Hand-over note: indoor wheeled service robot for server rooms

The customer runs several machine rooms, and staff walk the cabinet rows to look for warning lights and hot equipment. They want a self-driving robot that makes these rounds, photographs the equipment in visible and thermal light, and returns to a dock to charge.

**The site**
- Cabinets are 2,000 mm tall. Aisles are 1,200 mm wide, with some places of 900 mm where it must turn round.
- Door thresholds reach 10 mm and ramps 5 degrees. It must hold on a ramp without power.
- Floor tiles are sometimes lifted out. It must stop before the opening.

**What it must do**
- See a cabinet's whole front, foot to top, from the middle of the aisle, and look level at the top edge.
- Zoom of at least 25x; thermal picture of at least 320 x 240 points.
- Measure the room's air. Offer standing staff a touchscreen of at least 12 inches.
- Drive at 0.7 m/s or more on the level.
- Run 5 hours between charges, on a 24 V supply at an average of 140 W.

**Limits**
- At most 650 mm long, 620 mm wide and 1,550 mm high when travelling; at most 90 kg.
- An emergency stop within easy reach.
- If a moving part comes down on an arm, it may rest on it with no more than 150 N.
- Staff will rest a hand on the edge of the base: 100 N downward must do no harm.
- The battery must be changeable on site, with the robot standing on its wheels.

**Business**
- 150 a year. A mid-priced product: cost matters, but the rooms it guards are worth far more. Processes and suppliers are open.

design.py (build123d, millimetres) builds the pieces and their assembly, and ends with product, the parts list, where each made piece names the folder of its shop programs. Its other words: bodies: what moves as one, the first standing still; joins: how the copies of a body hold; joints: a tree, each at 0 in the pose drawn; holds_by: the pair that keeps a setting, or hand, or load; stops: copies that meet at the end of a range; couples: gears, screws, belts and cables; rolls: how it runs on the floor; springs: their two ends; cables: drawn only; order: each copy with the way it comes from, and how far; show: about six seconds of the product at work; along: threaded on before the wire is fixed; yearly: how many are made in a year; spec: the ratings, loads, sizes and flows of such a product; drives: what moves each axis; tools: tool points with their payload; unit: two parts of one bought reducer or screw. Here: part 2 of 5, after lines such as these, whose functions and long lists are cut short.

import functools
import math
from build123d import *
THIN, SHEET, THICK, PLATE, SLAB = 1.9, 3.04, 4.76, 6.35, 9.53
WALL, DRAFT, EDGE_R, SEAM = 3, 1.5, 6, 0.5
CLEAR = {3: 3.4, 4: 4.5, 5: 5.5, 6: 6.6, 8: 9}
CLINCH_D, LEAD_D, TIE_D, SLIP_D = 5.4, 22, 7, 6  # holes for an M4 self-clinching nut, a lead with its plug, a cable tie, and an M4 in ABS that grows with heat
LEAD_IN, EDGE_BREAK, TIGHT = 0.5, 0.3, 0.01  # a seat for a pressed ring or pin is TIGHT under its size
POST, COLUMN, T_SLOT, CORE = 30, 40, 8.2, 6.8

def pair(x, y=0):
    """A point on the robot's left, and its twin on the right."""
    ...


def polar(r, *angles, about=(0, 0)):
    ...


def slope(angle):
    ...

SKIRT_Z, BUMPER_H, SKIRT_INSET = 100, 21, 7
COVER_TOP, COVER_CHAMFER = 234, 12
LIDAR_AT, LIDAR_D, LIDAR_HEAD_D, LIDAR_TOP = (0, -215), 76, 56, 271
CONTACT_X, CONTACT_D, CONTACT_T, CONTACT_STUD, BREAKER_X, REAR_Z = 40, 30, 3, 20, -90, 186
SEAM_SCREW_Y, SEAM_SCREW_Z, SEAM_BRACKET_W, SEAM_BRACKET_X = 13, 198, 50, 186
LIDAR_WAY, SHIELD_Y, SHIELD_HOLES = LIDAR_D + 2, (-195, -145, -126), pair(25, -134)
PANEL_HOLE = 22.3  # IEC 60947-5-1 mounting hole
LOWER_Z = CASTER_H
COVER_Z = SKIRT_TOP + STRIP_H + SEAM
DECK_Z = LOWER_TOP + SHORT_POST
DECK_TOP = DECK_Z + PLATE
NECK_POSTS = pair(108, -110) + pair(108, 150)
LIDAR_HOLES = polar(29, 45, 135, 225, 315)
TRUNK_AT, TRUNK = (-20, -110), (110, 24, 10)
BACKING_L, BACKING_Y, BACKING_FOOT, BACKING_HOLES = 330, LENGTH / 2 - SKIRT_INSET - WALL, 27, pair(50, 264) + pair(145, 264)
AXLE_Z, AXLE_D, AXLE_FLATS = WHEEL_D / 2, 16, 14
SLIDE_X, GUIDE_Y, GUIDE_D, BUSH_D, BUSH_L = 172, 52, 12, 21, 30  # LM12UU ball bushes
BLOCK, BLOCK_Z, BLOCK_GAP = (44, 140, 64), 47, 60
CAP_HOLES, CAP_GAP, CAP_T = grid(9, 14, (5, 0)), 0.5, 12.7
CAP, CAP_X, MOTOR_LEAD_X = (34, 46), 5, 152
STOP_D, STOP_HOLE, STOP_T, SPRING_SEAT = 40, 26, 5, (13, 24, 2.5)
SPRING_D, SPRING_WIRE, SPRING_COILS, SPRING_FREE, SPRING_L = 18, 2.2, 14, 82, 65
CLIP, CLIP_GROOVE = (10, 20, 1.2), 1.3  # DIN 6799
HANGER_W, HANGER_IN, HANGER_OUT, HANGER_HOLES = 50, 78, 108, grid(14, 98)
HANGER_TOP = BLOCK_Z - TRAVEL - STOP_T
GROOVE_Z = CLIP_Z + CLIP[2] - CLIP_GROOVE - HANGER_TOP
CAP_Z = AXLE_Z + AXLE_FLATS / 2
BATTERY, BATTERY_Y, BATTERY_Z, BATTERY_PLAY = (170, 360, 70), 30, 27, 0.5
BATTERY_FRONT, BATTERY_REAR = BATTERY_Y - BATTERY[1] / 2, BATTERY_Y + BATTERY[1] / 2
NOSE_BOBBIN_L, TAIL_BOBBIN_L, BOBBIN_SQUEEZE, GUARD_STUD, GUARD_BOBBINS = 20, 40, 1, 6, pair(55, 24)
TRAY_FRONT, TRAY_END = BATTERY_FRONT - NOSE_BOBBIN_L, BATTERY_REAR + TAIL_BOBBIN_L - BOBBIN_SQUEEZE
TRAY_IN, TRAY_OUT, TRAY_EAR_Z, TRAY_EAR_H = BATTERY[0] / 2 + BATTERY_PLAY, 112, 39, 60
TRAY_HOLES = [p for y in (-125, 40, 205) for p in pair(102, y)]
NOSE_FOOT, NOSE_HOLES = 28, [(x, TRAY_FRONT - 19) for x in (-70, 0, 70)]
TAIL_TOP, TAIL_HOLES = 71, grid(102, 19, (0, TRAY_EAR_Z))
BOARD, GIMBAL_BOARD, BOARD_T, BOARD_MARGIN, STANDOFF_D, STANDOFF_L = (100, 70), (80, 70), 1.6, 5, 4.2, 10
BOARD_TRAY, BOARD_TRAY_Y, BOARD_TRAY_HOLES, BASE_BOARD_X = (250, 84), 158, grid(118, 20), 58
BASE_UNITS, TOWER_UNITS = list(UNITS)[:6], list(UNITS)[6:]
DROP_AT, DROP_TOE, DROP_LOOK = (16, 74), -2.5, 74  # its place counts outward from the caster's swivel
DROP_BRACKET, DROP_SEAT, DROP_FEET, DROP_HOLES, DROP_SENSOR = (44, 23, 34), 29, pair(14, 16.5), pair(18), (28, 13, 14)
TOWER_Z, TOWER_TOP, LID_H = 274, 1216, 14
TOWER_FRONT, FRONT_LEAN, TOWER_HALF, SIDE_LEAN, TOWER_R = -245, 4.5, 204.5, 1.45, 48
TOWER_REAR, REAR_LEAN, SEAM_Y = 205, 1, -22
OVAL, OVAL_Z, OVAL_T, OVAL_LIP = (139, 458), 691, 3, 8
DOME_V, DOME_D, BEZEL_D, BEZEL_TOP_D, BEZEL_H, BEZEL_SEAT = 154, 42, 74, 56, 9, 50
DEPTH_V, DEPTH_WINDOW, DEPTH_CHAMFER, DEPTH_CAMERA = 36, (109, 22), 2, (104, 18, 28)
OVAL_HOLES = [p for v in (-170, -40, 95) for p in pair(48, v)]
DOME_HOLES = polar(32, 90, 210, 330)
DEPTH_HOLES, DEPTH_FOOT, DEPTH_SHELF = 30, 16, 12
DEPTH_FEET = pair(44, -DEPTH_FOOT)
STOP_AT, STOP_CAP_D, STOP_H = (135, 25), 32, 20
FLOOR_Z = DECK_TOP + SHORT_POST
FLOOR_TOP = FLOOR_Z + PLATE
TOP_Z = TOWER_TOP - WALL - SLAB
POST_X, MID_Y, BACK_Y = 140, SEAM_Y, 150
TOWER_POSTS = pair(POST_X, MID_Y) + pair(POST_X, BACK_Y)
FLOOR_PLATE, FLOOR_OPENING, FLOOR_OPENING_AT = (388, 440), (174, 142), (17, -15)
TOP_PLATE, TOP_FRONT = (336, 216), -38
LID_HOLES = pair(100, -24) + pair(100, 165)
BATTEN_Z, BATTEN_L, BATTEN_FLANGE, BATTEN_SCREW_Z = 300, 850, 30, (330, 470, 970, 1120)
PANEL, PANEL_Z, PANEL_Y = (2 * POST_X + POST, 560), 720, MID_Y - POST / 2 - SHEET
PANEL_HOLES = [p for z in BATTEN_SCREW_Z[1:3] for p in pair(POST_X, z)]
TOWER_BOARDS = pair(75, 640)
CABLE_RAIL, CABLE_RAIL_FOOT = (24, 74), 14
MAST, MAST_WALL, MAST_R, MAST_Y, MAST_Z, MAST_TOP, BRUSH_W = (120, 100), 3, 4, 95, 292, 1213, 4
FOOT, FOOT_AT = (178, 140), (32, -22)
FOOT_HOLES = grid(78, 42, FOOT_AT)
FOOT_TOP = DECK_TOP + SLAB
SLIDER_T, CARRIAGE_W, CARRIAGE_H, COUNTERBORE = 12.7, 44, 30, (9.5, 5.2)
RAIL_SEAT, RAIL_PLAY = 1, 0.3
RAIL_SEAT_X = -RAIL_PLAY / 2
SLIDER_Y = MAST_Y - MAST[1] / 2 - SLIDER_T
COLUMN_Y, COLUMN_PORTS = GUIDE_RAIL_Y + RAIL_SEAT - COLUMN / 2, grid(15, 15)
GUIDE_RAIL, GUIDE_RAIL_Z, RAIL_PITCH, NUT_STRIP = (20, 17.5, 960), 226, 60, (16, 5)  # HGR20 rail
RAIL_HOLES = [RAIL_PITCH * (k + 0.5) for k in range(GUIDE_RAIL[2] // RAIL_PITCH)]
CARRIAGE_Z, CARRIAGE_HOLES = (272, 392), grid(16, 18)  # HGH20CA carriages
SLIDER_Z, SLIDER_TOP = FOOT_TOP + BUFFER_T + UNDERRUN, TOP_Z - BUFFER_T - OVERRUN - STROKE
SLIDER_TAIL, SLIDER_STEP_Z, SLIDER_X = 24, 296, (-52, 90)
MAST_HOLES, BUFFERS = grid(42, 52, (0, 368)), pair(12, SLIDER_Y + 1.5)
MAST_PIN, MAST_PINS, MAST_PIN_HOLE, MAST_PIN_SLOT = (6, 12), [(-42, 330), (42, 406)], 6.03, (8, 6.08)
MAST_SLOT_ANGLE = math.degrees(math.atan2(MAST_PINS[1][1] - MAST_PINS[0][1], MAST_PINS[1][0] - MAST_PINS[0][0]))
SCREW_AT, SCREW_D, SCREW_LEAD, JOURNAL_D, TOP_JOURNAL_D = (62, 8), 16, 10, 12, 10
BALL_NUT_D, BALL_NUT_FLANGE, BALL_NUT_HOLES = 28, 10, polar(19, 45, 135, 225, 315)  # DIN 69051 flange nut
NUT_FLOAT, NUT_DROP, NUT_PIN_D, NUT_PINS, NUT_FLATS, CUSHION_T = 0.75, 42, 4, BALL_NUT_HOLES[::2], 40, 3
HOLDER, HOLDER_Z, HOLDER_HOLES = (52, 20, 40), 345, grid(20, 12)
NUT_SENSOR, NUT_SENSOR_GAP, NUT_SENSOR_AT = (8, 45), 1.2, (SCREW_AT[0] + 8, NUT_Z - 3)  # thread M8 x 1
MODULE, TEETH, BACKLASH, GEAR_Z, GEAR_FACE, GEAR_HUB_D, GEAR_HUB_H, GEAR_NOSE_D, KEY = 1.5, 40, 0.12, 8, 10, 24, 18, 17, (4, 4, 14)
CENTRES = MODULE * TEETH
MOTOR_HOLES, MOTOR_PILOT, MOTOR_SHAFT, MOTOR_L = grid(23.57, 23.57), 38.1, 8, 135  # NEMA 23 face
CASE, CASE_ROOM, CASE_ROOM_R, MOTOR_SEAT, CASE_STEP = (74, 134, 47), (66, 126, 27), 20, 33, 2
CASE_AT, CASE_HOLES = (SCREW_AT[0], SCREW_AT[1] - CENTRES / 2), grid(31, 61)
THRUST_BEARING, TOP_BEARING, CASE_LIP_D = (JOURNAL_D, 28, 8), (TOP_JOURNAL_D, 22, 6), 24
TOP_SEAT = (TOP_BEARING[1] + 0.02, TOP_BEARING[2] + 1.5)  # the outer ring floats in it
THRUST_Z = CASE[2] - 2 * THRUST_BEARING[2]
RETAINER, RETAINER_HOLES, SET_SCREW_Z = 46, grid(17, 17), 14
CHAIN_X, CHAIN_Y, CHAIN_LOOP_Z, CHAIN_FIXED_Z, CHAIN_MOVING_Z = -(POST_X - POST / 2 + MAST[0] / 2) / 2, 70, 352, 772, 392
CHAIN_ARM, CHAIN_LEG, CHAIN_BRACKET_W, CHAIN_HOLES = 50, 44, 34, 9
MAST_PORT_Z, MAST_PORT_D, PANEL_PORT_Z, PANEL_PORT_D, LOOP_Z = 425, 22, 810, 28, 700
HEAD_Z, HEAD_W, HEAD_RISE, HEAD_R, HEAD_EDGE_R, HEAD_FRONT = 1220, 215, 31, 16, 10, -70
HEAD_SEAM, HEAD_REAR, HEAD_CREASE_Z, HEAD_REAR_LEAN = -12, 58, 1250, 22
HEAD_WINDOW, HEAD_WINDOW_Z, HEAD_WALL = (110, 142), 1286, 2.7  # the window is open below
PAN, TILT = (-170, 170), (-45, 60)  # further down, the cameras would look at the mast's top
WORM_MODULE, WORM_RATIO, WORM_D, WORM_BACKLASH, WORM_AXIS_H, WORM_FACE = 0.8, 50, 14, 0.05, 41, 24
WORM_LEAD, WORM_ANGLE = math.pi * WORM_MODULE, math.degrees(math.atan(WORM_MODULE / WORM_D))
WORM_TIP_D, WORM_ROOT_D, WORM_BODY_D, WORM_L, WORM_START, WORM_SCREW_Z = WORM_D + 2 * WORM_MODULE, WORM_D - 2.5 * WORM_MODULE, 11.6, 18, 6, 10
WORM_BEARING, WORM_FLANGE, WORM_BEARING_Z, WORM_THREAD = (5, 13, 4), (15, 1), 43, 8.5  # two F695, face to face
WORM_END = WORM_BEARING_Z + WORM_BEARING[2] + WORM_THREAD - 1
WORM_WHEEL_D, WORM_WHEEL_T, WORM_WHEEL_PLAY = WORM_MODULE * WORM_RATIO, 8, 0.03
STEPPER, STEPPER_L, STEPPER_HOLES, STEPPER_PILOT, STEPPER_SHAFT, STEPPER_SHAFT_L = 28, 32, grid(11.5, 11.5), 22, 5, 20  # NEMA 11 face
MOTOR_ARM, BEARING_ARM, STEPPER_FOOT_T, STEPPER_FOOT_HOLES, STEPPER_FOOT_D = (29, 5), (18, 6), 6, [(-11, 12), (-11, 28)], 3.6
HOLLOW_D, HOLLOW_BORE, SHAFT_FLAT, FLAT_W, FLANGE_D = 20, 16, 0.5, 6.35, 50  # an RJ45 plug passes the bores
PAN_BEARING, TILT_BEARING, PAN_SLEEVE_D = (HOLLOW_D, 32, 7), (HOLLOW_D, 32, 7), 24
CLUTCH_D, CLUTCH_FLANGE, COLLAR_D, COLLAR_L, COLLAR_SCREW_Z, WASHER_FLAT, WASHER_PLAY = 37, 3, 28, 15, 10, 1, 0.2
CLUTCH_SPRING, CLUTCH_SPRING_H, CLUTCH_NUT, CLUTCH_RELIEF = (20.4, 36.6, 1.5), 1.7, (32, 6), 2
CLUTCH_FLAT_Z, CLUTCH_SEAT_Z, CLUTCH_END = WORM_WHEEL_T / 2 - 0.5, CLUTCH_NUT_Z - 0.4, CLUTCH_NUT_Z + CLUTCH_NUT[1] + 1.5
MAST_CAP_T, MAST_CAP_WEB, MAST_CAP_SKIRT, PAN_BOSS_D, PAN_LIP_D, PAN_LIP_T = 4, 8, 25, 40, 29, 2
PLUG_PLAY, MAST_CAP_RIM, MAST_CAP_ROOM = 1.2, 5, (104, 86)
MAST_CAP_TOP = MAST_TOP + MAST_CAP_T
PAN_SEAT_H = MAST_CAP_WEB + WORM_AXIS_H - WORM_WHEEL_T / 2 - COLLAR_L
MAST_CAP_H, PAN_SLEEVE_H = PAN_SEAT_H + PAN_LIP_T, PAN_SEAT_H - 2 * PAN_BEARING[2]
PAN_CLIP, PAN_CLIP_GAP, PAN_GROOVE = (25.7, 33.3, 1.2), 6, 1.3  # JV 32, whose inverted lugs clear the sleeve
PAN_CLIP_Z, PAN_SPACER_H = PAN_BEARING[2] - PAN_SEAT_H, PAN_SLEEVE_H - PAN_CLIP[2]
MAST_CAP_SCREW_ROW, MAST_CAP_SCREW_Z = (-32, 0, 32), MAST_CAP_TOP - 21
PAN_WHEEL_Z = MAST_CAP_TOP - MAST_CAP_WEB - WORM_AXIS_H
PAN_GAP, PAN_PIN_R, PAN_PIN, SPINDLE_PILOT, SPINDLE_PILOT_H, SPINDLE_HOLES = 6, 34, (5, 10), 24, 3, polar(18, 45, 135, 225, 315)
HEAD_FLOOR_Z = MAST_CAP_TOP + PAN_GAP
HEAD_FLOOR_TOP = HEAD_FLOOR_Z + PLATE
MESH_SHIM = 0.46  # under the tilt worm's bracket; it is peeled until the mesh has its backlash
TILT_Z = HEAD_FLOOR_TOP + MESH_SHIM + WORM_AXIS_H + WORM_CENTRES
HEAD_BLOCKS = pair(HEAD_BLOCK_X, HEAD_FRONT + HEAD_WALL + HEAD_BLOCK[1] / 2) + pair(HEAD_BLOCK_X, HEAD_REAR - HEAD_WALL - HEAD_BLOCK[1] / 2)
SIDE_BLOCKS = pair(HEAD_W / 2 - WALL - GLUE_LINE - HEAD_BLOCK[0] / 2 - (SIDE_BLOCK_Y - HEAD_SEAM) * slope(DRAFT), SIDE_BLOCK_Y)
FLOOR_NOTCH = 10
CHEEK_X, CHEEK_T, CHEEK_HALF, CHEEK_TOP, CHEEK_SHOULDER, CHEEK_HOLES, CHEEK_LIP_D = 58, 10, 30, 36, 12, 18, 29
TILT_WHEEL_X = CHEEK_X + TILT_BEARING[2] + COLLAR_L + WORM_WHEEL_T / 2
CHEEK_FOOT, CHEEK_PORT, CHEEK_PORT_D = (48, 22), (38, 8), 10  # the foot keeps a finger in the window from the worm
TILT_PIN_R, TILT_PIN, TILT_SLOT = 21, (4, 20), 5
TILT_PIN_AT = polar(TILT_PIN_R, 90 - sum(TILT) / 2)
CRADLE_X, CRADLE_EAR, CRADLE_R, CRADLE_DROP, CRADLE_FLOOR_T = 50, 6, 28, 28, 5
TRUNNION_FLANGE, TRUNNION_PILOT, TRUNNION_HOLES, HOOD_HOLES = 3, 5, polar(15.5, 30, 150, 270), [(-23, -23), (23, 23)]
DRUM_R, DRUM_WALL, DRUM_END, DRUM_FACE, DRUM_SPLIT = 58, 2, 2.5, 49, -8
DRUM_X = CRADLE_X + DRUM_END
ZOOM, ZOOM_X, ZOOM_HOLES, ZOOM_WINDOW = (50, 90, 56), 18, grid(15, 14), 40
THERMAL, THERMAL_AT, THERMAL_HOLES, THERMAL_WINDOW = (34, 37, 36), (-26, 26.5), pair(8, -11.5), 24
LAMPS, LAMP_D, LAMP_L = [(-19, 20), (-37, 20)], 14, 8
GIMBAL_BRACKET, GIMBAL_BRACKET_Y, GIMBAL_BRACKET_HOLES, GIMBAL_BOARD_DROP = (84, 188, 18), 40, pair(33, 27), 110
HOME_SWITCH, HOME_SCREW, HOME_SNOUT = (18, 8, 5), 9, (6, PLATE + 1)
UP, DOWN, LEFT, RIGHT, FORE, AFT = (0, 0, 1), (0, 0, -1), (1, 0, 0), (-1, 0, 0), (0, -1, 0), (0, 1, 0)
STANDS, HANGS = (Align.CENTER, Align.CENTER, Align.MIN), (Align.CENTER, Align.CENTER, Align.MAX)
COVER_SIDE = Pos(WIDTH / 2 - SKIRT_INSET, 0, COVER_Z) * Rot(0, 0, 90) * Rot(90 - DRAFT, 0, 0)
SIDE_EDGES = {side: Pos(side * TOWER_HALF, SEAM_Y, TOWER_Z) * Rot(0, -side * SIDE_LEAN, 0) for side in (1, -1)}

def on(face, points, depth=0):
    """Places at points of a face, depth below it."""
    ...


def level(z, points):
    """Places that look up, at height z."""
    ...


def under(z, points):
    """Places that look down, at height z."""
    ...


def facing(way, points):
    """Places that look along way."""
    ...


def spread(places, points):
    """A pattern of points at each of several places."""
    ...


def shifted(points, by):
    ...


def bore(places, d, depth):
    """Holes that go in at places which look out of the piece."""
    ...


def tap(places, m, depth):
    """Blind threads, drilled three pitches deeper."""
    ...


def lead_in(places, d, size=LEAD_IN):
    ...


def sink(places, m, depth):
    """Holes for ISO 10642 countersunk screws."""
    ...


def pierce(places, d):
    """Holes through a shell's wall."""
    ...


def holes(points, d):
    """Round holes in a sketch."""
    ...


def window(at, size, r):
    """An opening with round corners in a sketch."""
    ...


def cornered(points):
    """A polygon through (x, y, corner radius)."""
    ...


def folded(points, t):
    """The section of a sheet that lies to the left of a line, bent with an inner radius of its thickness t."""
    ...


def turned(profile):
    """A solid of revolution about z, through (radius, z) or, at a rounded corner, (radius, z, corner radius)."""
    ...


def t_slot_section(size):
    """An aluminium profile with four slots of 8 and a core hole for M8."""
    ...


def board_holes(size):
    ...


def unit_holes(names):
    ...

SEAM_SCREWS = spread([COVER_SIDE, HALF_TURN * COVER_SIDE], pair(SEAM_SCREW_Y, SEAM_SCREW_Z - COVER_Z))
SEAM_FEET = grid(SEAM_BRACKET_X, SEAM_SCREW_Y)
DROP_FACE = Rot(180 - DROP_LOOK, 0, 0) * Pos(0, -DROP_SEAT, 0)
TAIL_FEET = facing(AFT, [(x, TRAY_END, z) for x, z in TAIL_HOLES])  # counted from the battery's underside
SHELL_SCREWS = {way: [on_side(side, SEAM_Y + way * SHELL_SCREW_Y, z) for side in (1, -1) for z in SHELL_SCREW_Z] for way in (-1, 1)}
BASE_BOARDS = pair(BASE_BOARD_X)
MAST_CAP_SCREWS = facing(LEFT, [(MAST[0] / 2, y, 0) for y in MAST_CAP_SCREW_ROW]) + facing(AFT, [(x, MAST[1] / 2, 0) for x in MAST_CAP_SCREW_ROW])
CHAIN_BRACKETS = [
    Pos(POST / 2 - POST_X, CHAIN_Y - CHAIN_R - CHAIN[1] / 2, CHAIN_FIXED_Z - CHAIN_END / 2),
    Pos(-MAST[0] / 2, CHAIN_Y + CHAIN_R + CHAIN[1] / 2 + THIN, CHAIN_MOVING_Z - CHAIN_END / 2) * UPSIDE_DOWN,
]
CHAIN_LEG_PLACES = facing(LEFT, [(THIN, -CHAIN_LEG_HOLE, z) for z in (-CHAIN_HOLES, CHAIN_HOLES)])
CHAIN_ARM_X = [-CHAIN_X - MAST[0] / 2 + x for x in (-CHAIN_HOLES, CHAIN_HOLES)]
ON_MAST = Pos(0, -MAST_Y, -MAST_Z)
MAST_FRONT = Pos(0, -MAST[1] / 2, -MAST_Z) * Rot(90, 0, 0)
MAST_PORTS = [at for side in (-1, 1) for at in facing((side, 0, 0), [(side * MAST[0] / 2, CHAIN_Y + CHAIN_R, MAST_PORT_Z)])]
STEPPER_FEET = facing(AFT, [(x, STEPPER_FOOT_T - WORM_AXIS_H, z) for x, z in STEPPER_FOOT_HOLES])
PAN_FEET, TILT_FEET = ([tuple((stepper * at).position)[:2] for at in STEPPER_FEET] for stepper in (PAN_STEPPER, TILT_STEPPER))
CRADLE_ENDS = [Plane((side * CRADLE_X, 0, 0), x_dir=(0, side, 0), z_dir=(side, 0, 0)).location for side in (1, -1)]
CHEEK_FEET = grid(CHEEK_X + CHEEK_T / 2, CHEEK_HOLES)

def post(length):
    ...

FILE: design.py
def make_seam_bracket():
    """Reaches from the deck to the cover's side, and holds both halves at their seam."""
    wall = lambda z: COVER_SIDE.position.X - (z - COVER_Z) * slope(DRAFT) - WALL / math.cos(math.radians(DRAFT))
    low, top = SEAM_SCREW_Z - 10, DECK_TOP + SHEET
    with BuildPart() as bracket:
        extrude(Plane.XZ * folded([(wall(low), low), (wall(top), top), (SEAM_BRACKET_X - 10, top)], SHEET), amount=SEAM_BRACKET_W / 2, both=True)
        bore(level(top, SEAM_FEET), CLEAR[4], SHEET)
        bore([at * Pos(0, 0, -WALL) for at in SEAM_SCREWS], CLINCH_D, SHEET)
    return bracket.part


def make_bumper_backing():
    """Stands behind the skirt's lip, and leads a blow on the bumper into the lower plate."""
    y = BACKING_Y
    with BuildPart() as backing:
        extrude(Plane.YZ * folded([(y, SKIRT_Z + 1 - LOWER_Z), (y, 0), (y - BACKING_FOOT, 0)], SHEET), amount=BACKING_L / 2, both=True)
        bore(level(0, BACKING_HOLES), CLEAR[5], SHEET)
    return backing.part


def make_drop_bracket():
    """Its origin is at its bend, on the lower plate; the sensor looks along -y and down."""
    width, foot, flange = DROP_BRACKET
    with BuildPart() as bracket:
        extrude(Plane.YZ * folded([(foot, 0), (0, 0), *polar(flange, -DROP_LOOK)], THIN), amount=width / 2, both=True)
        bore(level(0, DROP_FEET), CLEAR[4], THIN)
        bore(on(DROP_FACE, DROP_HOLES), 3, THIN)
    return bracket.part


def make_lidar_shield():
    """Hangs from the floor plate, and closes the front cover's way behind the lidar."""
    (tip, wall, end), low, high = SHIELD_Y, COVER_TOP - THIN, FLOOR_Z - THIN
    with BuildPart() as shield:
        extrude(Plane.YZ * folded([(tip, low), (wall, low), (wall, high), (end, high)], THIN), amount=LIDAR_WAY / 2 - SEAM, both=True)
        bore(level(COVER_TOP, [LIDAR_AT]), LIDAR_WAY, THIN)
        bore(level(FLOOR_Z, SHIELD_HOLES), CLEAR[4], THIN)
    return shield.part


def make_lidar_shim():
    with BuildPart() as shim:
        with BuildSketch():
            Circle(LIDAR_D / 2)
            holes([(0, 0)], 36)
            holes(LIDAR_HOLES, CLEAR[3])
        extrude(amount=PLATE)
    return shim.part


def make_board_tray():
    with BuildPart() as tray:
        with BuildSketch():
            RectangleRounded(*BOARD_TRAY, 5)
            holes(BOARD_TRAY_HOLES, CLEAR[4])
            holes([p for at in BASE_BOARDS for p in shifted(board_holes(BOARD), at)], STANDOFF_D)
        extrude(amount=THIN)
    return tray.part


def make_contact():
    """A charging contact with an M6 stud."""
    r, t = CONTACT_D / 2, CONTACT_T
    with BuildPart() as contact:
        add(turned([(0, -CONTACT_STUD), (2.3, -CONTACT_STUD), (3, 0.7 - CONTACT_STUD), (3, -2), (2.3, -2), (2.3, 0), (r, 0), (r, t - 1), (r - 1, t), (0, t)]))
    return contact.part


def make_contact_insulator():
    with BuildPart() as strip:
        with BuildSketch():
            SlotCenterToCenter(2 * CONTACT_X, CONTACT_D)
            holes(pair(CONTACT_X), CLEAR[6])
            holes([(0, 0)], PANEL_HOLE)
        extrude(amount=WALL)
    return strip.part


def make_battery_tray():
    """A channel under the lower plate, with two ears for the tail guard. Its origin is on its floor."""
    x, top, rear = TRAY_IN, LOWER_Z - BATTERY_Z, TRAY_END - 2 * SHEET
    section = folded([(TRAY_OUT, top), (x, top), (x, 0), (-x, 0), (-x, top), (-TRAY_OUT, top)], SHEET)
    ear = folded([(TRAY_OUT, TRAY_END), (x, TRAY_END), (x, BATTERY_REAR)], SHEET)
    with BuildPart() as tray:
        extrude(Plane.XZ.offset(-TRAY_FRONT) * section, amount=rear - TRAY_FRONT, dir=AFT)
        with Locations((0, TRAY_END, 0)):
            Box(2 * x - 4 * SHEET, TRAY_END - BATTERY_REAR, SHEET, align=(Align.CENTER, Align.MAX, Align.MAX))
        for side in (ear, mirror(ear, about=Plane.YZ, mode=Mode.PRIVATE)):
            extrude(Pos(0, 0, TRAY_EAR_Z) * side, amount=TRAY_EAR_H / 2, both=True)
        bore(level(top, TRAY_HOLES), CLEAR[5], SHEET)
        bore(TAIL_FEET, CLINCH_D, SHEET)
    return tray.part


def make_nose_guard():
    """Hangs from the lower plate, and lies on the ends of the tray's floor and walls, which take a blow on it. Its origin is the tray's."""
    y, top = TRAY_FRONT, LOWER_Z - BATTERY_Z
    with BuildPart() as guard:
        extrude(Plane.YZ * folded([(y, -SHEET), (y, top), (y - NOSE_FOOT, top)], SHEET), amount=TRAY_IN + SHEET, both=True)
        bore(level(top, NOSE_HOLES), CLEAR[5], SHEET)
        bore(facing(AFT, [(x, y, z) for x, z in GUARD_BOBBINS]), 6, SHEET)
    return guard.part


def make_tail_guard():
    """Lies on the tray's ears and on the end of its floor, and reaches up to the skirt's edge. Its origin is on its outer face, level with that floor."""
    with BuildPart() as guard:
        with BuildSketch():
            with Locations((0, (TAIL_TOP - SHEET) / 2)):
                RectangleRounded(2 * TRAY_OUT, TAIL_TOP + SHEET, 8)
            holes(TAIL_HOLES, CLEAR[4])
            holes(GUARD_BOBBINS, 6)
        extrude(amount=SHEET)
    return guard.part


# ---------------------------------------------------------------- Wheel slides


def make_slide_bracket():
    """Hangs under the lower plate and carries the guide posts; its origin is on its floor."""
    y, top = HANGER_IN, LOWER_Z - HANGER_TOP
    with BuildPart() as bracket:
        extrude(Plane.YZ * folded([(HANGER_OUT, top), (y, top), (y, 0), (-y, 0), (-y, top), (-HANGER_OUT, top)], SHEET), amount=HANGER_W / 2, both=True)
        bore(level(top, HANGER_HOLES), CLEAR[6], SHEET)
        bore(level(0, [(0, -GUIDE_Y), (0, GUIDE_Y)]), CLEAR[6], SHEET)
    return bracket.part


def make_guide_post():
    length = DECK_Z - HANGER_TOP
    with BuildPart() as guide:
        Cylinder(GUIDE_D / 2, length, align=STANDS)
        chamfer(guide.edges().filter_by(GeomType.CIRCLE), LEAD_IN)
        add(tube(CLIP[0], GUIDE_D, GROOVE_Z, GROOVE_Z + CLIP_GROOVE), mode=Mode.SUBTRACT)
        tap(level(length, [(0, 0)]) + under(0, [(0, 0)]), 6, 16)
    return guide.part


def make_wheel_spring():
    with BuildPart() as spring:
        Cylinder(SPRING_D / 2, SPRING_L, align=STANDS)
        Cylinder(SPRING_D / 2 - SPRING_WIRE, SPRING_L, align=STANDS, mode=Mode.SUBTRACT)
    return spring.part


def make_stop_ring():
    with BuildPart() as ring:
        with BuildSketch():
            Circle(STOP_D / 2)
            holes([(0, 0)], STOP_HOLE)
        extrude(amount=STOP_T)
    return ring.part


def make_slide_block():
    seat, bores = CAP_Z - CAP_GAP - BLOCK_Z, [(0, -GUIDE_Y), (0, GUIDE_Y)]
    with BuildPart() as block:
        with BuildSketch():
            RectangleRounded(BLOCK[0], BLOCK[1], 5)
        extrude(amount=BLOCK[2])
        with Locations((0, 0, seat)):
            Box(BLOCK[0], BLOCK_GAP, BLOCK[2], align=STANDS, mode=Mode.SUBTRACT)
        with Locations((0, 0, CAP_Z - AXLE_FLATS - BLOCK_Z)):
            Box(BLOCK[0], AXLE_D + 0.1, BLOCK[2], align=STANDS, mode=Mode.SUBTRACT)
        tap(level(seat, CAP_HOLES), 6, 16)
        bore(level(BLOCK[2], bores), BUSH_D, BLOCK[2])
        lead_in(level(BLOCK[2], bores) + under(0, bores), BUSH_D)
    return block.part


def make_axle_cap():
    with BuildPart() as cap:
        with BuildSketch():
            with Locations((CAP_X, 0)):
                RectangleRounded(*CAP, 4)
            holes(CAP_HOLES, CLEAR[6])
        extrude(amount=CAP_T)
    return cap.part


# ---------------------------------------------------------------- Frame of the tower


def make_floor_plate():
    with BuildPart() as plate:
        with BuildSketch():
            with Locations((0, (TOWER_FRONT + TOWER_REAR) / 2)):
                RectangleRounded(*FLOOR_PLATE, TOWER_R - WALL - 1)
            window(FLOOR_OPENING_AT, FLOOR_OPENING, 10)
            window(TRUNK_AT, TRUNK, TRUNK[2])
            holes(NECK_POSTS + TOWER_POSTS, CLEAR[8])
            holes(SHIELD_HOLES, 4)
        extrude(amount=PLATE)
    return plate.part


def make_tower_post():
    return post(TOP_Z - FLOOR_TOP)


def make_top_plate():
    x, rear = TOP_PLATE[0] / 2, TOP_FRONT + TOP_PLATE[1]
    with BuildPart() as plate:
        with BuildSketch():
            add(cornered([(-x, TOP_FRONT, 5), (x, TOP_FRONT, 5), (x, rear, 36), (-x, rear, 36)]))
            window((0, MAST_Y), (MAST[0] + BRUSH_W, MAST[1] + BRUSH_W), MAST_R + 2)
            for at in pair(115, MAST_Y - 5):
                window(at, (70, 70), 12)
            holes([STOP_AT], 36)
            holes(LID_HOLES, 4)
        extrude(amount=SLAB)
        sink(level(SLAB, [*TOWER_POSTS, (0, COLUMN_Y)]), 8, SLAB)
        bore(under(0, [SCREW_AT]), *TOP_SEAT)
        lead_in(under(0, [SCREW_AT]), TOP_SEAT[0])
        bore(under(0, [SCREW_AT]), TOP_BEARING[0] + 4, SLAB)
    return plate.part


def make_left_batten():
    """Bolted to a middle post, it carries a shell's edge. Its origin is on the floor, between the middle posts."""
    home = Pos(0, -SEAM_Y, 0)
    near, far = POST / 2, POST / 2 + BATTEN_FLANGE
    section = folded([(-WALL - far * slope(DRAFT), -far), (-WALL - near * slope(DRAFT), -near), (-100, -near)], SHEET)
    with BuildPart() as batten:
        extrude(home * SIDE_EDGES[1] * Pos(0, 0, BATTEN_Z - TOWER_Z) * section, amount=BATTEN_L, dir=Plane(SIDE_EDGES[1]).z_dir)
        split(bisect_by=Plane.YZ.offset(POST_X - POST / 2 + 2), keep=Keep.TOP)
        bore(facing(FORE, [(POST_X, -near - SHEET, z) for z in BATTEN_SCREW_Z]), CLEAR[5], SHEET)
        pierce([home * at * Pos(0, 0, -WALL) for at in SHELL_SCREWS[-1][:3]], CLINCH_D)
    return batten.part


def make_right_batten():
    with BuildPart() as batten:
        add(mirror(make_left_batten(), about=Plane.YZ, mode=Mode.PRIVATE))
    return batten.part


def make_equipment_panel():
    with BuildPart() as panel:
        with BuildSketch():
            RectangleRounded(*PANEL, 8)
            with Locations((0, -PANEL_Z)):
                holes(PANEL_HOLES, CLEAR[5])
                holes(unit_holes(TOWER_UNITS), 4)
                holes([p for at in TOWER_BOARDS for p in shifted(board_holes(BOARD), at)], STANDOFF_D)
                holes([(CHAIN_X, PANEL_PORT_Z)], PANEL_PORT_D)
        extrude(amount=THICK)
    return panel.part


def make_cable_rail():
    """Bridges the equipment panel's edge under its screws; the tower's cables are tied to it."""
    (low, high), (width, height), foot = BATTEN_SCREW_Z[1:3], CABLE_RAIL, CABLE_RAIL_FOOT
    section = folded([(low - foot, 0), (low + foot, 0), (low + foot, height), (high - foot, height), (high - foot, 0), (high + foot, 0)], THIN)
    with BuildPart() as rail:
        extrude(Plane.YZ * section, amount=width / 2, both=True)
        bore(level(THIN, [(0, low), (0, high)]), CLEAR[5], THIN)
        bore(level(height + THIN, [(0, z) for z in range(low + 50, high, 50)]), TIE_D, THIN)
    return rail.part


def make_sensor_plate():
    """Is screwed down on the oval panel's spigot, and carries the cameras."""
    with BuildPart() as plate:
        with BuildSketch():
            SlotOverall(OVAL[1] + 4, OVAL[0] + 4, rotation=90)
            holes([(0, DOME_V)], DOME_D + 1)
            window((0, DEPTH_V), (DEPTH_CAMERA[0] + 3, DEPTH_CAMERA[1] + 3), 2)
            for v in (-105, -10):
                window((0, v - 15), (70, 60), 12)
            holes(OVAL_HOLES, CLEAR[3])
            holes(shifted(DOME_HOLES, (0, DOME_V)) + shifted(DEPTH_FEET, (0, DEPTH_V - DEPTH_CAMERA[1] / 2)), 3)
        extrude(amount=-THICK)
    return plate.part


def make_depth_bracket():
    """Its shelf is under the depth camera; the slots set the camera's height."""
    with BuildPart() as bracket:
        extrude(Plane.YZ * folded([(-DEPTH_FOOT - 8, 0), (0, 0), (0, DEPTH_SHELF + 6)], THIN), amount=DEPTH_CAMERA[0] / 2, both=True)
        with BuildSketch():
            with Locations(*DEPTH_FEET):
                SlotCenterToCenter(3, CLEAR[3], rotation=90)
        extrude(amount=THIN, mode=Mode.SUBTRACT)
        bore(facing(AFT, [(x, 0, z) for x, z in pair(DEPTH_HOLES, DEPTH_SHELF)]), CLEAR[3], THIN)
    return bracket.part


# ---------------------------------------------------------------- Lift


def make_lift_foot():
    with BuildPart() as foot:
        with BuildSketch():
            with Locations(FOOT_AT):
                RectangleRounded(*FOOT, 8)
            holes(FOOT_HOLES, CLEAR[6])
        extrude(amount=SLAB)
        sink(under(0, shifted(COLUMN_PORTS, (0, COLUMN_Y))), 6, SLAB)
        sink(under(0, shifted(CASE_HOLES, CASE_AT)), 5, SLAB)
    return foot.part


def make_column():
    with BuildPart() as column:
        extrude(t_slot_section(COLUMN), amount=TOP_Z - FOOT_TOP)
        with Locations((RAIL_SEAT_X, COLUMN / 2, 0)):
            Box(GUIDE_RAIL[0] + RAIL_PLAY, 2 * RAIL_SEAT, TOP_Z - FOOT_TOP, align=STANDS, mode=Mode.SUBTRACT)
        bore(under(0, COLUMN_PORTS), 6, 18)
        bore(level(TOP_Z - FOOT_TOP, [(0, 0)]), 8, 20)
    return column.part


def make_nut_strip():
    """Lies in the column's slot, and takes all of the rail's screws."""
    with BuildPart() as strip:
        Box(*NUT_STRIP, GUIDE_RAIL[2], align=(Align.CENTER, Align.MAX, Align.MIN))
        bore(facing(AFT, [(0, 0, z) for z in RAIL_HOLES]), 5, NUT_STRIP[1])
    return strip.part

def make_gear_case():
    screw, motor = (0, CENTRES / 2), (0, -CENTRES / 2)
    with BuildPart() as case:
        with BuildSketch():
            RectangleRounded(CASE[0], CASE[1], 5)
        extrude(amount=CASE[2])
        with Locations((0, CASE_STEP, MOTOR_SEAT)):
            Box(*CASE, align=(Align.CENTER, Align.MAX, Align.MIN), mode=Mode.SUBTRACT)
        with BuildSketch():
            RectangleRounded(CASE_ROOM[0], CASE_ROOM[1], CASE_ROOM_R)
        extrude(amount=CASE_ROOM[2], mode=Mode.SUBTRACT)
        bore(level(CASE[2], [screw]), THRUST_BEARING[1], CASE[2] - THRUST_Z)
        lead_in(level(CASE[2], [screw]), THRUST_BEARING[1])
        bore(level(CASE[2], [screw]), CASE_LIP_D, CASE[2])
        bore(level(MOTOR_SEAT, [motor]), MOTOR_PILOT + 0.1, MOTOR_SEAT)
        bore(level(MOTOR_SEAT, shifted(MOTOR_HOLES, motor)), 5, MOTOR_SEAT)
        tap(level(CASE[2], shifted(RETAINER_HOLES, screw)), 4, 10)
        tap(under(0, CASE_HOLES), 5, 13)
        bore(facing(FORE, [(0, -CASE[1] / 2, GEAR_Z + SET_SCREW_Z)]), 6.5, 10)  # for the key of the motor gear's set screw
    return case.part


def make_retainer():
    with BuildPart() as retainer:
        with BuildSketch():
            RectangleRounded(RETAINER, RETAINER, 6)
            holes([(0, 0)], CASE_LIP_D)
            holes(RETAINER_HOLES, CLEAR[4])
        extrude(amount=SHEET)
    return retainer.part


def gear_outline(module=MODULE, teeth=TEETH, backlash=BACKLASH):
    """Involute teeth of 20 degrees, the first on +x."""
    pitch_r = module * teeth / 2
    base_r, root_r, tip_r = pitch_r * math.cos(math.radians(20)), pitch_r - 1.25 * module, pitch_r + module
    involute = lambda r: math.degrees(math.tan(a := math.acos(min(base_r / r, 1))) - a)
    half = lambda r: math.degrees((math.pi * module - backlash) / (4 * pitch_r)) + involute(pitch_r) - involute(r)
    with BuildSketch() as outline:
        with BuildLine():
            for k in range(teeth):
                at, step = 360 * k / teeth, 360 / teeth
                rising = [polar(r, at - half(r))[0] for r in (root_r, pitch_r, tip_r)]
                falling = [polar(r, at + half(r))[0] for r in (tip_r, pitch_r, root_r)]
                ThreePointArc(*rising)
                ThreePointArc(rising[-1], *polar(tip_r, at), falling[0])
                ThreePointArc(*falling)
                ThreePointArc(falling[-1], *polar(root_r, at + step / 2, at + step - half(root_r)))
        make_face()
    return outline.sketch


def gear_blank(d, nose=0, tail=0):
    """The turned shape of a gear with a bore d, as (radius, z).

    A nose reaches up to the bearing's inner ring; a tail keeps the gear in mesh, standing on the foot, while the motor is changed.
    """
    tip, hub, top = MODULE * (TEETH + 2) / 2, GEAR_HUB_D / 2, GEAR_HUB_H + nose
    upper = [(hub, GEAR_HUB_H), (GEAR_NOSE_D / 2, GEAR_HUB_H, 1), (GEAR_NOSE_D / 2, top)] if nose else [(hub, top - LEAD_IN), (hub - LEAD_IN, top)]
    lower = [(d / 2, -tail), (hub - LEAD_IN, -tail), (hub, LEAD_IN - tail), (hub, 0, 1)] if tail else [(d / 2, 0)]
    return [*lower, (tip, 0), (tip, GEAR_FACE), (hub, GEAR_FACE, 1), *upper, (d / 2, top)]


GEAR_BLANKS = {"screw": gear_blank(JOURNAL_D, THRUST_Z - GEAR_Z - GEAR_HUB_H), "motor": gear_blank(MOTOR_SHAFT, tail=GEAR_Z - 1)}


def keyway():
    """In the screw's gear, to DIN 6885 with a fit D10."""
    half, top = (KEY[0] + 0.05) / 2, JOURNAL_D / 2 + 1.9
    return cornered([(0, -half, 0), (top, -half, 0.5), (top, half, 0.5), (0, half, 0)])


def make_screw_gear():
    with BuildPart() as gear:
        add(turned(GEAR_BLANKS["screw"]))
        extrude(gear_outline(), amount=THRUST_Z, mode=Mode.INTERSECT)
        extrude(keyway(), amount=THRUST_Z, mode=Mode.SUBTRACT)
    return gear.part


def make_motor_gear():
    with BuildPart() as gear:
        add(turned(GEAR_BLANKS["motor"]))
        extrude(gear_outline(), amount=GEAR_HUB_H, both=True, mode=Mode.INTERSECT)
        bore([Rot(0, 0, 180 / TEETH) * at for at in facing(LEFT, [(GEAR_HUB_D / 2, 0, SET_SCREW_Z)])], 4, GEAR_HUB_D / 2 - 2)
    return gear.part


SLIDER_SCREWS = [p for z in CARRIAGE_Z for p in shifted(CARRIAGE_HOLES, (0, z))]
HOLDER_SCREWS = shifted(HOLDER_HOLES, (SCREW_AT[0], HOLDER_Z + HOLDER[2] / 2))


def make_slider():
    """Joins carriages, nut holder and mast. Its origin is on the mast's side, at its lower end."""
    tail, step, top = SLIDER_TAIL, SLIDER_STEP_Z - SLIDER_Z, SLIDER_TOP - SLIDER_Z
    outline = [(-tail, 0, 4), (tail, 0, 4), (tail, step, 8), (SLIDER_X[1], step, 6), (SLIDER_X[1], top, 6), (SLIDER_X[0], top, 6), (SLIDER_X[0], step, 6), (-tail, step, 8)]
    sunk = under(0, shifted(SLIDER_SCREWS + HOLDER_SCREWS, (0, -SLIDER_Z)))
    with BuildPart() as slider:
        extrude(cornered(outline), amount=SLIDER_T)
        with Locations((RAIL_SEAT_X, top / 2, SLIDER_T)):
            Box(CARRIAGE_W + RAIL_PLAY, top, RAIL_SEAT, align=HANGS, mode=Mode.SUBTRACT)
        bore(under(0, shifted(MAST_PINS, (0, -SLIDER_Z))), MAST_PIN[0] - TIGHT, SLIDER_T)
        bore(sunk, *COUNTERBORE)
        bore(sunk, CLEAR[5], SLIDER_T)
        bore(under(0, shifted(MAST_HOLES, (0, -SLIDER_Z))), 6, SLIDER_T)
        bore(under(0, shifted([NUT_SENSOR_AT], (0, -SLIDER_Z))), NUT_SENSOR[0], SLIDER_T)
    return slider.part


def make_nut_holder():
    back = SLIDER_Y - SCREW_AT[1]
    with BuildPart() as holder:
        extrude(cornered([(-HOLDER[0] / 2, -HOLDER[1], 6), (HOLDER[0] / 2, -HOLDER[1], 6), (HOLDER[0] / 2, back, 0), (-HOLDER[0] / 2, back, 0)]), amount=HOLDER[2])
        bore(under(0, [(0, 0)]), BALL_NUT_D + 2 * NUT_FLOAT, HOLDER[2])
        lead_in(under(0, [(0, 0)]), BALL_NUT_D + 2 * NUT_FLOAT)
        tap(under(0, NUT_PINS), 3, 9)
        tap(facing(AFT, [(x, back, HOLDER[2] / 2 + z) for x, z in HOLDER_HOLES]), 5, 11)
    return holder.part


def make_nut_cushion():
    with BuildPart() as cushion:
        with BuildSketch():
            RectangleRounded(HOLDER[0], NUT_FLATS, 6)
            holes([(0, 0)], BALL_NUT_D + 2 * NUT_FLOAT)
            holes(NUT_PINS, CLEAR[NUT_PIN_D])
        extrude(amount=CUSHION_T)
    return cushion.part


def make_mast():
    with BuildPart() as mast:
        with BuildSketch():
            RectangleRounded(*MAST, MAST_R)
            window((0, 0), (MAST[0] - 2 * MAST_WALL, MAST[1] - 2 * MAST_WALL), MAST_R - MAST_WALL)
        extrude(amount=MAST_TOP - MAST_Z)
        bore(facing(FORE, [(x, -MAST[1] / 2, z - MAST_Z) for x, z in MAST_HOLES]), CLEAR[6], MAST_WALL)
        bore(on(MAST_FRONT, MAST_PINS[:1]), MAST_PIN_HOLE, MAST_WALL)
        with BuildSketch(*on(MAST_FRONT, MAST_PINS[1:])):
            SlotOverall(*MAST_PIN_SLOT, rotation=MAST_SLOT_ANGLE)
        extrude(amount=-MAST_WALL, mode=Mode.SUBTRACT)
        bore(facing(AFT, [(x, MAST[1] / 2, z - MAST_Z) for x, z in MAST_HOLES]), 14, MAST_WALL)  # for the driver
        bore([ON_MAST * CHAIN_BRACKETS[1] * at for at in CHAIN_LEG_PLACES], CLEAR[5], THIN + MAST_WALL)
        bore([ON_MAST * at for at in MAST_PORTS], MAST_PORT_D, MAST_WALL)
        sink([Pos(0, 0, MAST_CAP_SCREW_Z - MAST_Z) * at for at in MAST_CAP_SCREWS], 3, MAST_WALL)
    return mast.part


def make_chain_bracket():
    with BuildPart() as bracket:
        extrude(folded([(CHAIN_ARM, 0), (0, 0), (0, -CHAIN_LEG)], THIN), amount=CHAIN_BRACKET_W / 2, both=True)
        bore(CHAIN_LEG_PLACES, CLEAR[5], THIN)
        bore(facing(AFT, [(x, 0, 0) for x in CHAIN_ARM_X]), CLEAR[4], THIN)
    return bracket.part


# ---------------------------------------------------------------- Pan and tilt

MAST_PLUG, MAST_PLUG_AT = tuple(size - 2 * MAST_WALL - PLUG_PLAY for size in MAST), (PLUG_PLAY / 2, PLUG_PLAY / 2)
MAST_CAP_ROOM_AT = tuple((size - room) / 2 - MAST_WALL - MAST_CAP_RIM for size, room in zip(MAST, MAST_CAP_ROOM))


def make_mast_cap():
    """Plugs into the mast and holds the pan bearings. Its origin is on its top."""
    with BuildPart() as cap:
        with BuildSketch():
            RectangleRounded(*MAST, MAST_R)
        extrude(amount=-MAST_CAP_T)
        with BuildSketch():
            with Locations(MAST_PLUG_AT):
                RectangleRounded(*MAST_PLUG, MAST_R)
        extrude(amount=-MAST_CAP_SKIRT)
        chamfer(cap.edges().group_by(Axis.Z)[0], 1)
        with BuildSketch(Plane.XY.offset(-MAST_CAP_WEB)):
            with Locations(MAST_CAP_ROOM_AT):
                RectangleRounded(*MAST_CAP_ROOM, 7)
        extrude(amount=-MAST_CAP_SKIRT, mode=Mode.SUBTRACT)
        Cylinder(PAN_BOSS_D / 2, MAST_CAP_H, align=HANGS)
        bore([Pos()], PAN_BEARING[1] - TIGHT, PAN_SEAT_H)
        lead_in([Pos()], PAN_BEARING[1] - TIGHT)
        bore([Pos(0, 0, PAN_CLIP_Z + PAN_GROOVE)], PAN_CLIP[1], PAN_GROOVE)
        bore([Pos()], PAN_LIP_D, MAST_CAP_H)
        bore(level(0, GIMBAL_BRACKET_HOLES), CLEAR[3], MAST_CAP_WEB)
        bore(level(0, PAN_FEET), 3, MAST_CAP_WEB)
        bore(level(0, [(0, PAN_PIN_R)]), PAN_PIN[0] - TIGHT, MAST_CAP_WEB)
        bore([Pos(0, 0, MAST_CAP_SCREW_Z - MAST_CAP_TOP) * at for at in MAST_CAP_SCREWS], 3, MAST_WALL + MAST_CAP_RIM + 1)
    return cap.part


def make_pan_spacer():
    """Stands on the circlip, under the upper pan bearing's outer ring."""
    with BuildPart() as spacer:
        Cylinder(PAN_BEARING[1] / 2 - 0.1, PAN_SPACER_H, align=STANDS)
        Hole(PAN_LIP_D / 2)
    return spacer.part


def make_pan_sleeve():
    """Stands between the pan bearings' inner rings, so that the clutch's nut presses on a solid stack."""
    with BuildPart() as sleeve:
        Cylinder(PAN_SLEEVE_D / 2, PAN_SLEEVE_H, align=STANDS)
        Hole(HOLLOW_D / 2 + 0.1)
    return sleeve.part


def hollow_shaft(outside):
    """Closes a profile of (radius, z) with the cable bore and its chamfered mouths."""
    r, low, high = HOLLOW_BORE / 2, outside[0][1], outside[-1][1]
    return turned([(r, low + LEAD_IN), (r + LEAD_IN, low), *outside, (r + LEAD_IN, high), (r, high - LEAD_IN)])


def clutch_end(mesh, way):
    """A shaft's end beyond the plane of its mesh, along way (1 or -1): a relief and a thread M20 x 1, as (radius, z)."""
    r, root, start = HOLLOW_D / 2, HOLLOW_D / 2 - 0.7, CLUTCH_SEAT_Z + CLUTCH_RELIEF
    return [(radius, mesh + way * z) for radius, z in ((root, CLUTCH_SEAT_Z), (root, start), (r, start), (r, CLUTCH_END - 0.7), (root, CLUTCH_END))]


def clutch_flats(mesh, way):
    """One for the collar's set screw, and one for the washer, which runs out at the shaft's end."""
    for depth, z, width in ((SHAFT_FLAT, -COLLAR_SCREW_Z, FLAT_W), (WASHER_FLAT, CLUTCH_FLAT_Z + FLAT_W, 2 * FLAT_W)):
        with Locations((way * HOLLOW_D / 2, 0, mesh + way * z)):
            Box(2 * depth, HOLLOW_D, width, mode=Mode.SUBTRACT)


SPINDLE_MESH, TRUNNION_MESH = PAN_WHEEL_Z - HEAD_FLOOR_Z, TILT_WHEEL_X - CRADLE_X
SPINDLE_END, TRUNNION_SEAT = SPINDLE_MESH - CLUTCH_END, HOLLOW_D / 2 + 0.005  # seat k5


def make_spindle():
    """Its origin is on its flange, under the head."""
    r, flange, pilot = HOLLOW_D / 2, FLANGE_D / 2, SPINDLE_PILOT / 2 - 0.05
    outside = [*clutch_end(SPINDLE_MESH, -1)[::-1], (r, SPINDLE_MESH - CLUTCH_SEAT_Z), (r, -PAN_GAP), (r + 2, -PAN_GAP)]
    outside += [(r + 2, 1 - PAN_GAP), (flange, 1 - PAN_GAP), (flange, 0), (pilot, 0), (pilot, SPINDLE_PILOT_H - LEAD_IN), (pilot - LEAD_IN, SPINDLE_PILOT_H)]
    with BuildPart() as spindle:
        add(hollow_shaft(outside))
        bore(level(0, SPINDLE_HOLES), 3, PAN_GAP)
        clutch_flats(SPINDLE_MESH, -1)
    return spindle.part


def trunnion(end):
    """Its origin is on the inner face of its flange, which lies on the cradle; end is its profile beyond the bearing."""
    pilot, flange, collar, shoulder = HOLLOW_D / 2 - 0.015, FLANGE_D / 2, HOLLOW_D / 2 + 1.25, CHEEK_X - CRADLE_X
    outside = [(pilot - LEAD_IN, -TRUNNION_PILOT), (pilot, LEAD_IN - TRUNNION_PILOT), (pilot, 0), (flange, 0), (flange, TRUNNION_FLANGE), (collar, TRUNNION_FLANGE)]
    with BuildPart() as part:
        add(hollow_shaft([*outside, (collar, shoulder), (TRUNNION_SEAT, shoulder), *end]))
        bore(level(TRUNNION_FLANGE, TRUNNION_HOLES), CLEAR[3], TRUNNION_FLANGE)
    return part.part


def make_drive_trunnion():
    r, seat_end = HOLLOW_D / 2, CHEEK_X + TILT_BEARING[2] - CRADLE_X
    with BuildPart() as part:
        add(trunnion([(TRUNNION_SEAT, seat_end), (r, seat_end + 1), (r, TRUNNION_MESH + CLUTCH_SEAT_Z), *clutch_end(TRUNNION_MESH, 1)]))
        bore(level(TRUNNION_FLANGE, TILT_PIN_AT), TILT_PIN[0] - TIGHT, TRUNNION_FLANGE)
        clutch_flats(TRUNNION_MESH, 1)
    return part.part


def make_cable_trunnion():
    end = CHEEK_X + CHEEK_T - CRADLE_X
    return trunnion([(TRUNNION_SEAT, end - LEAD_IN), (TRUNNION_SEAT - LEAD_IN, end)])


def make_head_floor():
    front, rear = HEAD_FRONT + WALL + 1, HEAD_REAR - WALL - 1
    with BuildPart() as floor:
        with BuildSketch():
            with Locations((0, (front + rear) / 2)):
                RectangleRounded(HEAD_W - 14, rear - front, 10)
            window((0, rear), (HEAD_WINDOW[0], 2 * FLOOR_NOTCH), 5)  # the cameras look down through it
            holes([(0, 0)], SPINDLE_PILOT)
            holes(CHEEK_FEET + HEAD_BLOCKS + SIDE_BLOCKS, CLEAR[4])
            holes(SPINDLE_HOLES, CLEAR[3])
            holes([(0, -PAN_PIN_R)], PAN_PIN[0] - TIGHT)
            holes([(0, PAN_PIN_R)], HOME_SNOUT[0] + 0.5)
            holes([(HOME_SCREW, PAN_PIN_R), *TILT_FEET], 3)
        extrude(amount=PLATE)
    return floor.part


def make_cheek():
    """Its origin is on the tilt axis, on its inner face."""
    drop, swing = TILT_Z - HEAD_FLOOR_TOP, TILT[1] - TILT[0] + 2
    half = [(CHEEK_FOOT[0], -drop, 0), (CHEEK_FOOT[0], CHEEK_FOOT[1] - drop, 10), (CHEEK_HALF, CHEEK_SHOULDER, 20), (CHEEK_SHOULDER, CHEEK_TOP, 10)]
    with BuildPart() as cheek:
        with BuildSketch():
            add(cornered(half + [(-x, y, r) for x, y, r in half[::-1]]))
            SlotArc(Edge.make_circle(TILT_PIN_R, start_angle=90 - swing / 2, end_angle=90 + swing / 2), TILT_SLOT, mode=Mode.SUBTRACT)
            holes([(0, 0)], CHEEK_LIP_D)
            holes(pair(CHEEK_PORT[0], CHEEK_PORT[1] - drop), CHEEK_PORT_D)
            holes([(0, TILT_PIN_R + HOME_SCREW)], 3)
        extrude(amount=CHEEK_T)
        bore(under(0, [(0, 0)]), TILT_BEARING[1] - TIGHT, TILT_BEARING[2])
        lead_in(under(0, [(0, 0)]), TILT_BEARING[1] - TIGHT)
        tap(facing(FORE, [(x, -drop, CHEEK_T / 2) for x in (-CHEEK_HOLES, CHEEK_HOLES)]), 4, 12)
    return cheek.part


CAMERA_HOLES = shifted(ZOOM_HOLES, (ZOOM_X, 0)) + shifted(THERMAL_HOLES, THERMAL_AT)


def make_cradle():
    """One piece, whose milled ends and bores keep the trunnions in line. Its origin is where the pan and tilt axes cross."""
    with BuildPart() as cradle:
        with Locations((0, 0, CRADLE_R)):
            Box(2 * CRADLE_X, 2 * CRADLE_R, CRADLE_R + CRADLE_DROP + CRADLE_FLOOR_T, align=HANGS)
            Box(2 * (CRADLE_X - CRADLE_EAR), 2 * CRADLE_R, CRADLE_R + CRADLE_DROP, align=HANGS, mode=Mode.SUBTRACT)
        bore(CRADLE_ENDS, HOLLOW_D, CRADLE_EAR)
        lead_in(CRADLE_ENDS, HOLLOW_D)
        bore(spread(CRADLE_ENDS, TRUNNION_HOLES + HOOD_HOLES), 3, CRADLE_EAR)
        bore(on(CRADLE_ENDS[0], TILT_PIN_AT), TILT_PIN[0] + 0.1, CRADLE_EAR)
        bore(level(-CRADLE_DROP, CAMERA_HOLES), CLEAR[3], CRADLE_FLOOR_T)
    return cradle.part


def hood(side, windows):
    """The left (1) or right (-1) half of the drum round the cameras, centred by the rim of a trunnion's flange; windows are (x, z, d)."""
    with BuildPart() as part:
        for inset, end, mode in ((0, DRUM_X, Mode.ADD), (DRUM_WALL, CRADLE_X, Mode.SUBTRACT)):
            with BuildSketch(Plane.YZ.offset(DRUM_SPLIT + side * 0.1)):
                Circle(DRUM_R - inset)
                with Locations((DRUM_FACE - inset, 0)):
                    Rectangle(DRUM_R, 2 * DRUM_R, align=(Align.MIN, Align.CENTER), mode=Mode.SUBTRACT)
            extrude(amount=side * end - DRUM_SPLIT - side * 0.1, mode=mode)
        face = CRADLE_ENDS[side < 0] * Pos(0, 0, DRUM_END)
        bore([face], FLANGE_D + 0.5, DRUM_END)
        bore(on(face, HOOD_HOLES), CLEAR[3], DRUM_END)
        for x, z, d in windows:
            bore(facing(AFT, [(x, DRUM_FACE, z)]), d + 0.3, DRUM_WALL)
    return part.part


THERMAL_LENS = (THERMAL_AT[0], THERMAL[2] / 2 - CRADLE_DROP)


def make_zoom_hood():
    return hood(1, [(ZOOM_X, 0, ZOOM_WINDOW)])


def make_thermal_hood():
    return hood(-1, [(*THERMAL_LENS, THERMAL_WINDOW), *[(x, z, LAMP_D) for x, z in LAMPS]])


BEARING_ARM_Z = (WORM_BEARING_Z - BEARING_ARM[1] / 2, WORM_BEARING_Z + BEARING_ARM[1] / 2)


def stepper_plan():
    """The bracket's outline, in x and z; its waist on +x clears the pan wheel and the bearings' boss."""
    (wide, start), narrow, (near, far), waist = (MOTOR_ARM[0] / 2, MOTOR_ARM[1]), BEARING_ARM[0] / 2, BEARING_ARM_Z, 5
    return cornered([
        (-wide, 0, 0), (wide, 0, 0), (wide, start, 0), (waist, WORM_FACE - 9, 10), (waist, WORM_FACE + 9, 10), (narrow, near - 1, 0),
        (narrow, far, 0), (-narrow, far, 0), (-narrow, near - 4, 9), (-wide, near - 9, 0),
    ])


def make_stepper_bracket():
    """Carries the motor on one arm and the worm's own bearings on the other. To set the backlash, the pan's slides in its holes, and the tilt's is shimmed."""
    (near, far), floor, seat = BEARING_ARM_Z, STEPPER_FOOT_T - WORM_AXIS_H, WORM_BEARING[1] - TIGHT
    with BuildPart() as bracket:
        extrude(Plane.XZ.offset(WORM_AXIS_H) * stepper_plan(), amount=WORM_AXIS_H + MOTOR_ARM[0] / 2, dir=AFT)
        for y, end in ((floor, near), (BEARING_ARM[0] / 2, far)):
            with Locations((0, y, MOTOR_ARM[1])):
                Box(MOTOR_ARM[0], 2 * WORM_AXIS_H, end - MOTOR_ARM[1], align=(Align.CENTER, Align.MIN, Align.MIN), mode=Mode.SUBTRACT)
        bore(under(0, [(0, 0)]), STEPPER_PILOT + 0.1, MOTOR_ARM[1])
        bore(under(0, STEPPER_HOLES), 2.9, MOTOR_ARM[1])
        bore(level(far, [(0, 0)]), seat, BEARING_ARM[1])
        lead_in(level(far, [(0, 0)]) + under(near, [(0, 0)]), seat, 0.3)
        bore(STEPPER_FEET, STEPPER_FOOT_D, STEPPER_FOOT_T)
    return bracket.part


def make_mesh_shim():
    """Has the outline of the stepper bracket's foot."""
    # Laminated stock of twice this thickness, which peels in layers of 0.025, is drawn solid and half peeled
    with BuildPart() as shim:
        with BuildSketch():
            add(stepper_plan())
            holes(STEPPER_FOOT_HOLES, STEPPER_FOOT_D)
        extrude(amount=MESH_SHIM)
    return shim.part


WORM_BORE_L = STEPPER_SHAFT_L + 1 - WORM_START
WORM_GAP = WORM_LEAD / 2 + WORM_BACKLASH - (WORM_D - WORM_ROOT_D) * slope(20)  # the groove's width at its root


def worm_blank():
    """The worm before its groove is cut: bored for the motor's shaft, with a journal that ends in a thread M5. Its origin is on the motor's face."""
    body, tip, hole, journal, shoulder = WORM_BODY_D / 2, WORM_TIP_D / 2, STEPPER_SHAFT / 2, WORM_BEARING[0] / 2, WORM_BEARING_Z - WORM_BEARING[2]
    low, high, floor = WORM_FACE - WORM_L / 2, WORM_FACE + WORM_L / 2, WORM_START + WORM_BORE_L
    profile = [(0, floor + 0.6 * hole), (hole, floor), (hole, WORM_START + LEAD_IN), (hole + LEAD_IN, WORM_START), (body, WORM_START), (body, low), (tip - 1, low), (tip, low + 1)]
    profile += [(tip, high - 1), (tip - 1, high), (body, high), (body, shoulder - 2), (journal + 1, shoulder - 2), (journal + 1, shoulder), (journal, shoulder)]
    return turned(profile + [(journal, WORM_END - LEAD_IN), (journal - LEAD_IN, WORM_END), (0, WORM_END)])


def make_worm():
    """One right-handed start; the thread's crest faces +x at the mesh."""
    root, out, turns = WORM_ROOT_D / 2, WORM_TIP_D / 2 + 0.2, math.ceil(WORM_L / WORM_LEAD / 2) + 1
    mouth, start = WORM_GAP / 2 + (out - root) * slope(20), WORM_FACE + WORM_LEAD / 2
    section = Plane.XZ * cornered([(root, start - WORM_GAP / 2, 0), (out, start - mouth, 0), (out, start + mouth, 0), (root, start + WORM_GAP / 2, 0)])
    groove = sweep(section, Helix(WORM_LEAD, WORM_LEAD, root, center=(0, 0, start)), is_frenet=True)
    with BuildPart() as worm:
        add(worm_blank())
        for k in range(-turns, turns - 1):
            add(Pos(0, 0, k * WORM_LEAD) * groove, mode=Mode.SUBTRACT)
        bore(facing(AFT, [(0, WORM_BODY_D / 2, WORM_SCREW_Z)]), 3, WORM_BODY_D / 2 - 1)
    return worm.part


# The parts of a slip clutch have their origin in the plane of the mesh, with z toward the bearing and the shaft's flats toward -x.


def worm_wheel_blank(r=WORM_WHEEL_D / 2 + WORM_MODULE):
    """The wheel without teeth."""
    hole, half = (HOLLOW_D + WORM_WHEEL_PLAY) / 2, WORM_WHEEL_T / 2
    return turned([(hole, -half), (r, -half), (r, half), (hole + LEAD_IN, half), (hole, half - LEAD_IN)])


def make_worm_wheel():
    """Its teeth slant by the worm's lead angle; a gap faces -y."""
    teeth, twist = gear_outline(WORM_MODULE, WORM_RATIO, WORM_BACKLASH), math.degrees(WORM_WHEEL_T / WORM_WHEEL_D * slope(WORM_ANGLE))
    with BuildPart() as wheel:
        loft([Pos(0, 0, side * WORM_WHEEL_T / 2) * Rot(0, 0, side * twist) * teeth for side in (-1, 1)], ruled=True)
        Hole(COLLAR_D / 2)
        add(worm_wheel_blank(COLLAR_D / 2 + 1))
    return wheel.part


def make_clutch_collar():
    """Its nose lies on the bearing's inner ring, and its flange on the wheel."""
    hole, hub, nose, low = (HOLLOW_D + WORM_WHEEL_PLAY) / 2, COLLAR_D / 2, PAN_SLEEVE_D / 2, WORM_WHEEL_T / 2
    flange, top = low + CLUTCH_FLANGE, low + COLLAR_L
    profile = [(hole, low), (CLUTCH_D / 2, low), (CLUTCH_D / 2, flange), (hub, flange), (hub, top - 1), (nose, top - 1), (nose, top), (hole + LEAD_IN, top), (hole, top - LEAD_IN)]
    with BuildPart() as collar:
        add(turned(profile))
        bore(facing(RIGHT, [(-hub, 0, COLLAR_SCREW_Z)]), 3, hub - 4)
    return collar.part


def make_clutch_washer():
    """Its flat turns it with the shaft, so that a slipping wheel doesn't undo the nut."""
    with BuildPart() as washer:
        with BuildSketch(Plane.XY.offset(-WORM_WHEEL_T / 2)):
            Circle(CLUTCH_D / 2)
            holes([(0, 0)], HOLLOW_D + WASHER_PLAY)
            with Locations((WASHER_FLAT - (HOLLOW_D + WASHER_PLAY) / 2, 0)):
                Rectangle(2 * WASHER_FLAT, HOLLOW_D / 2, align=(Align.MAX, Align.CENTER))
        extrude(amount=-THIN)
    return washer.part
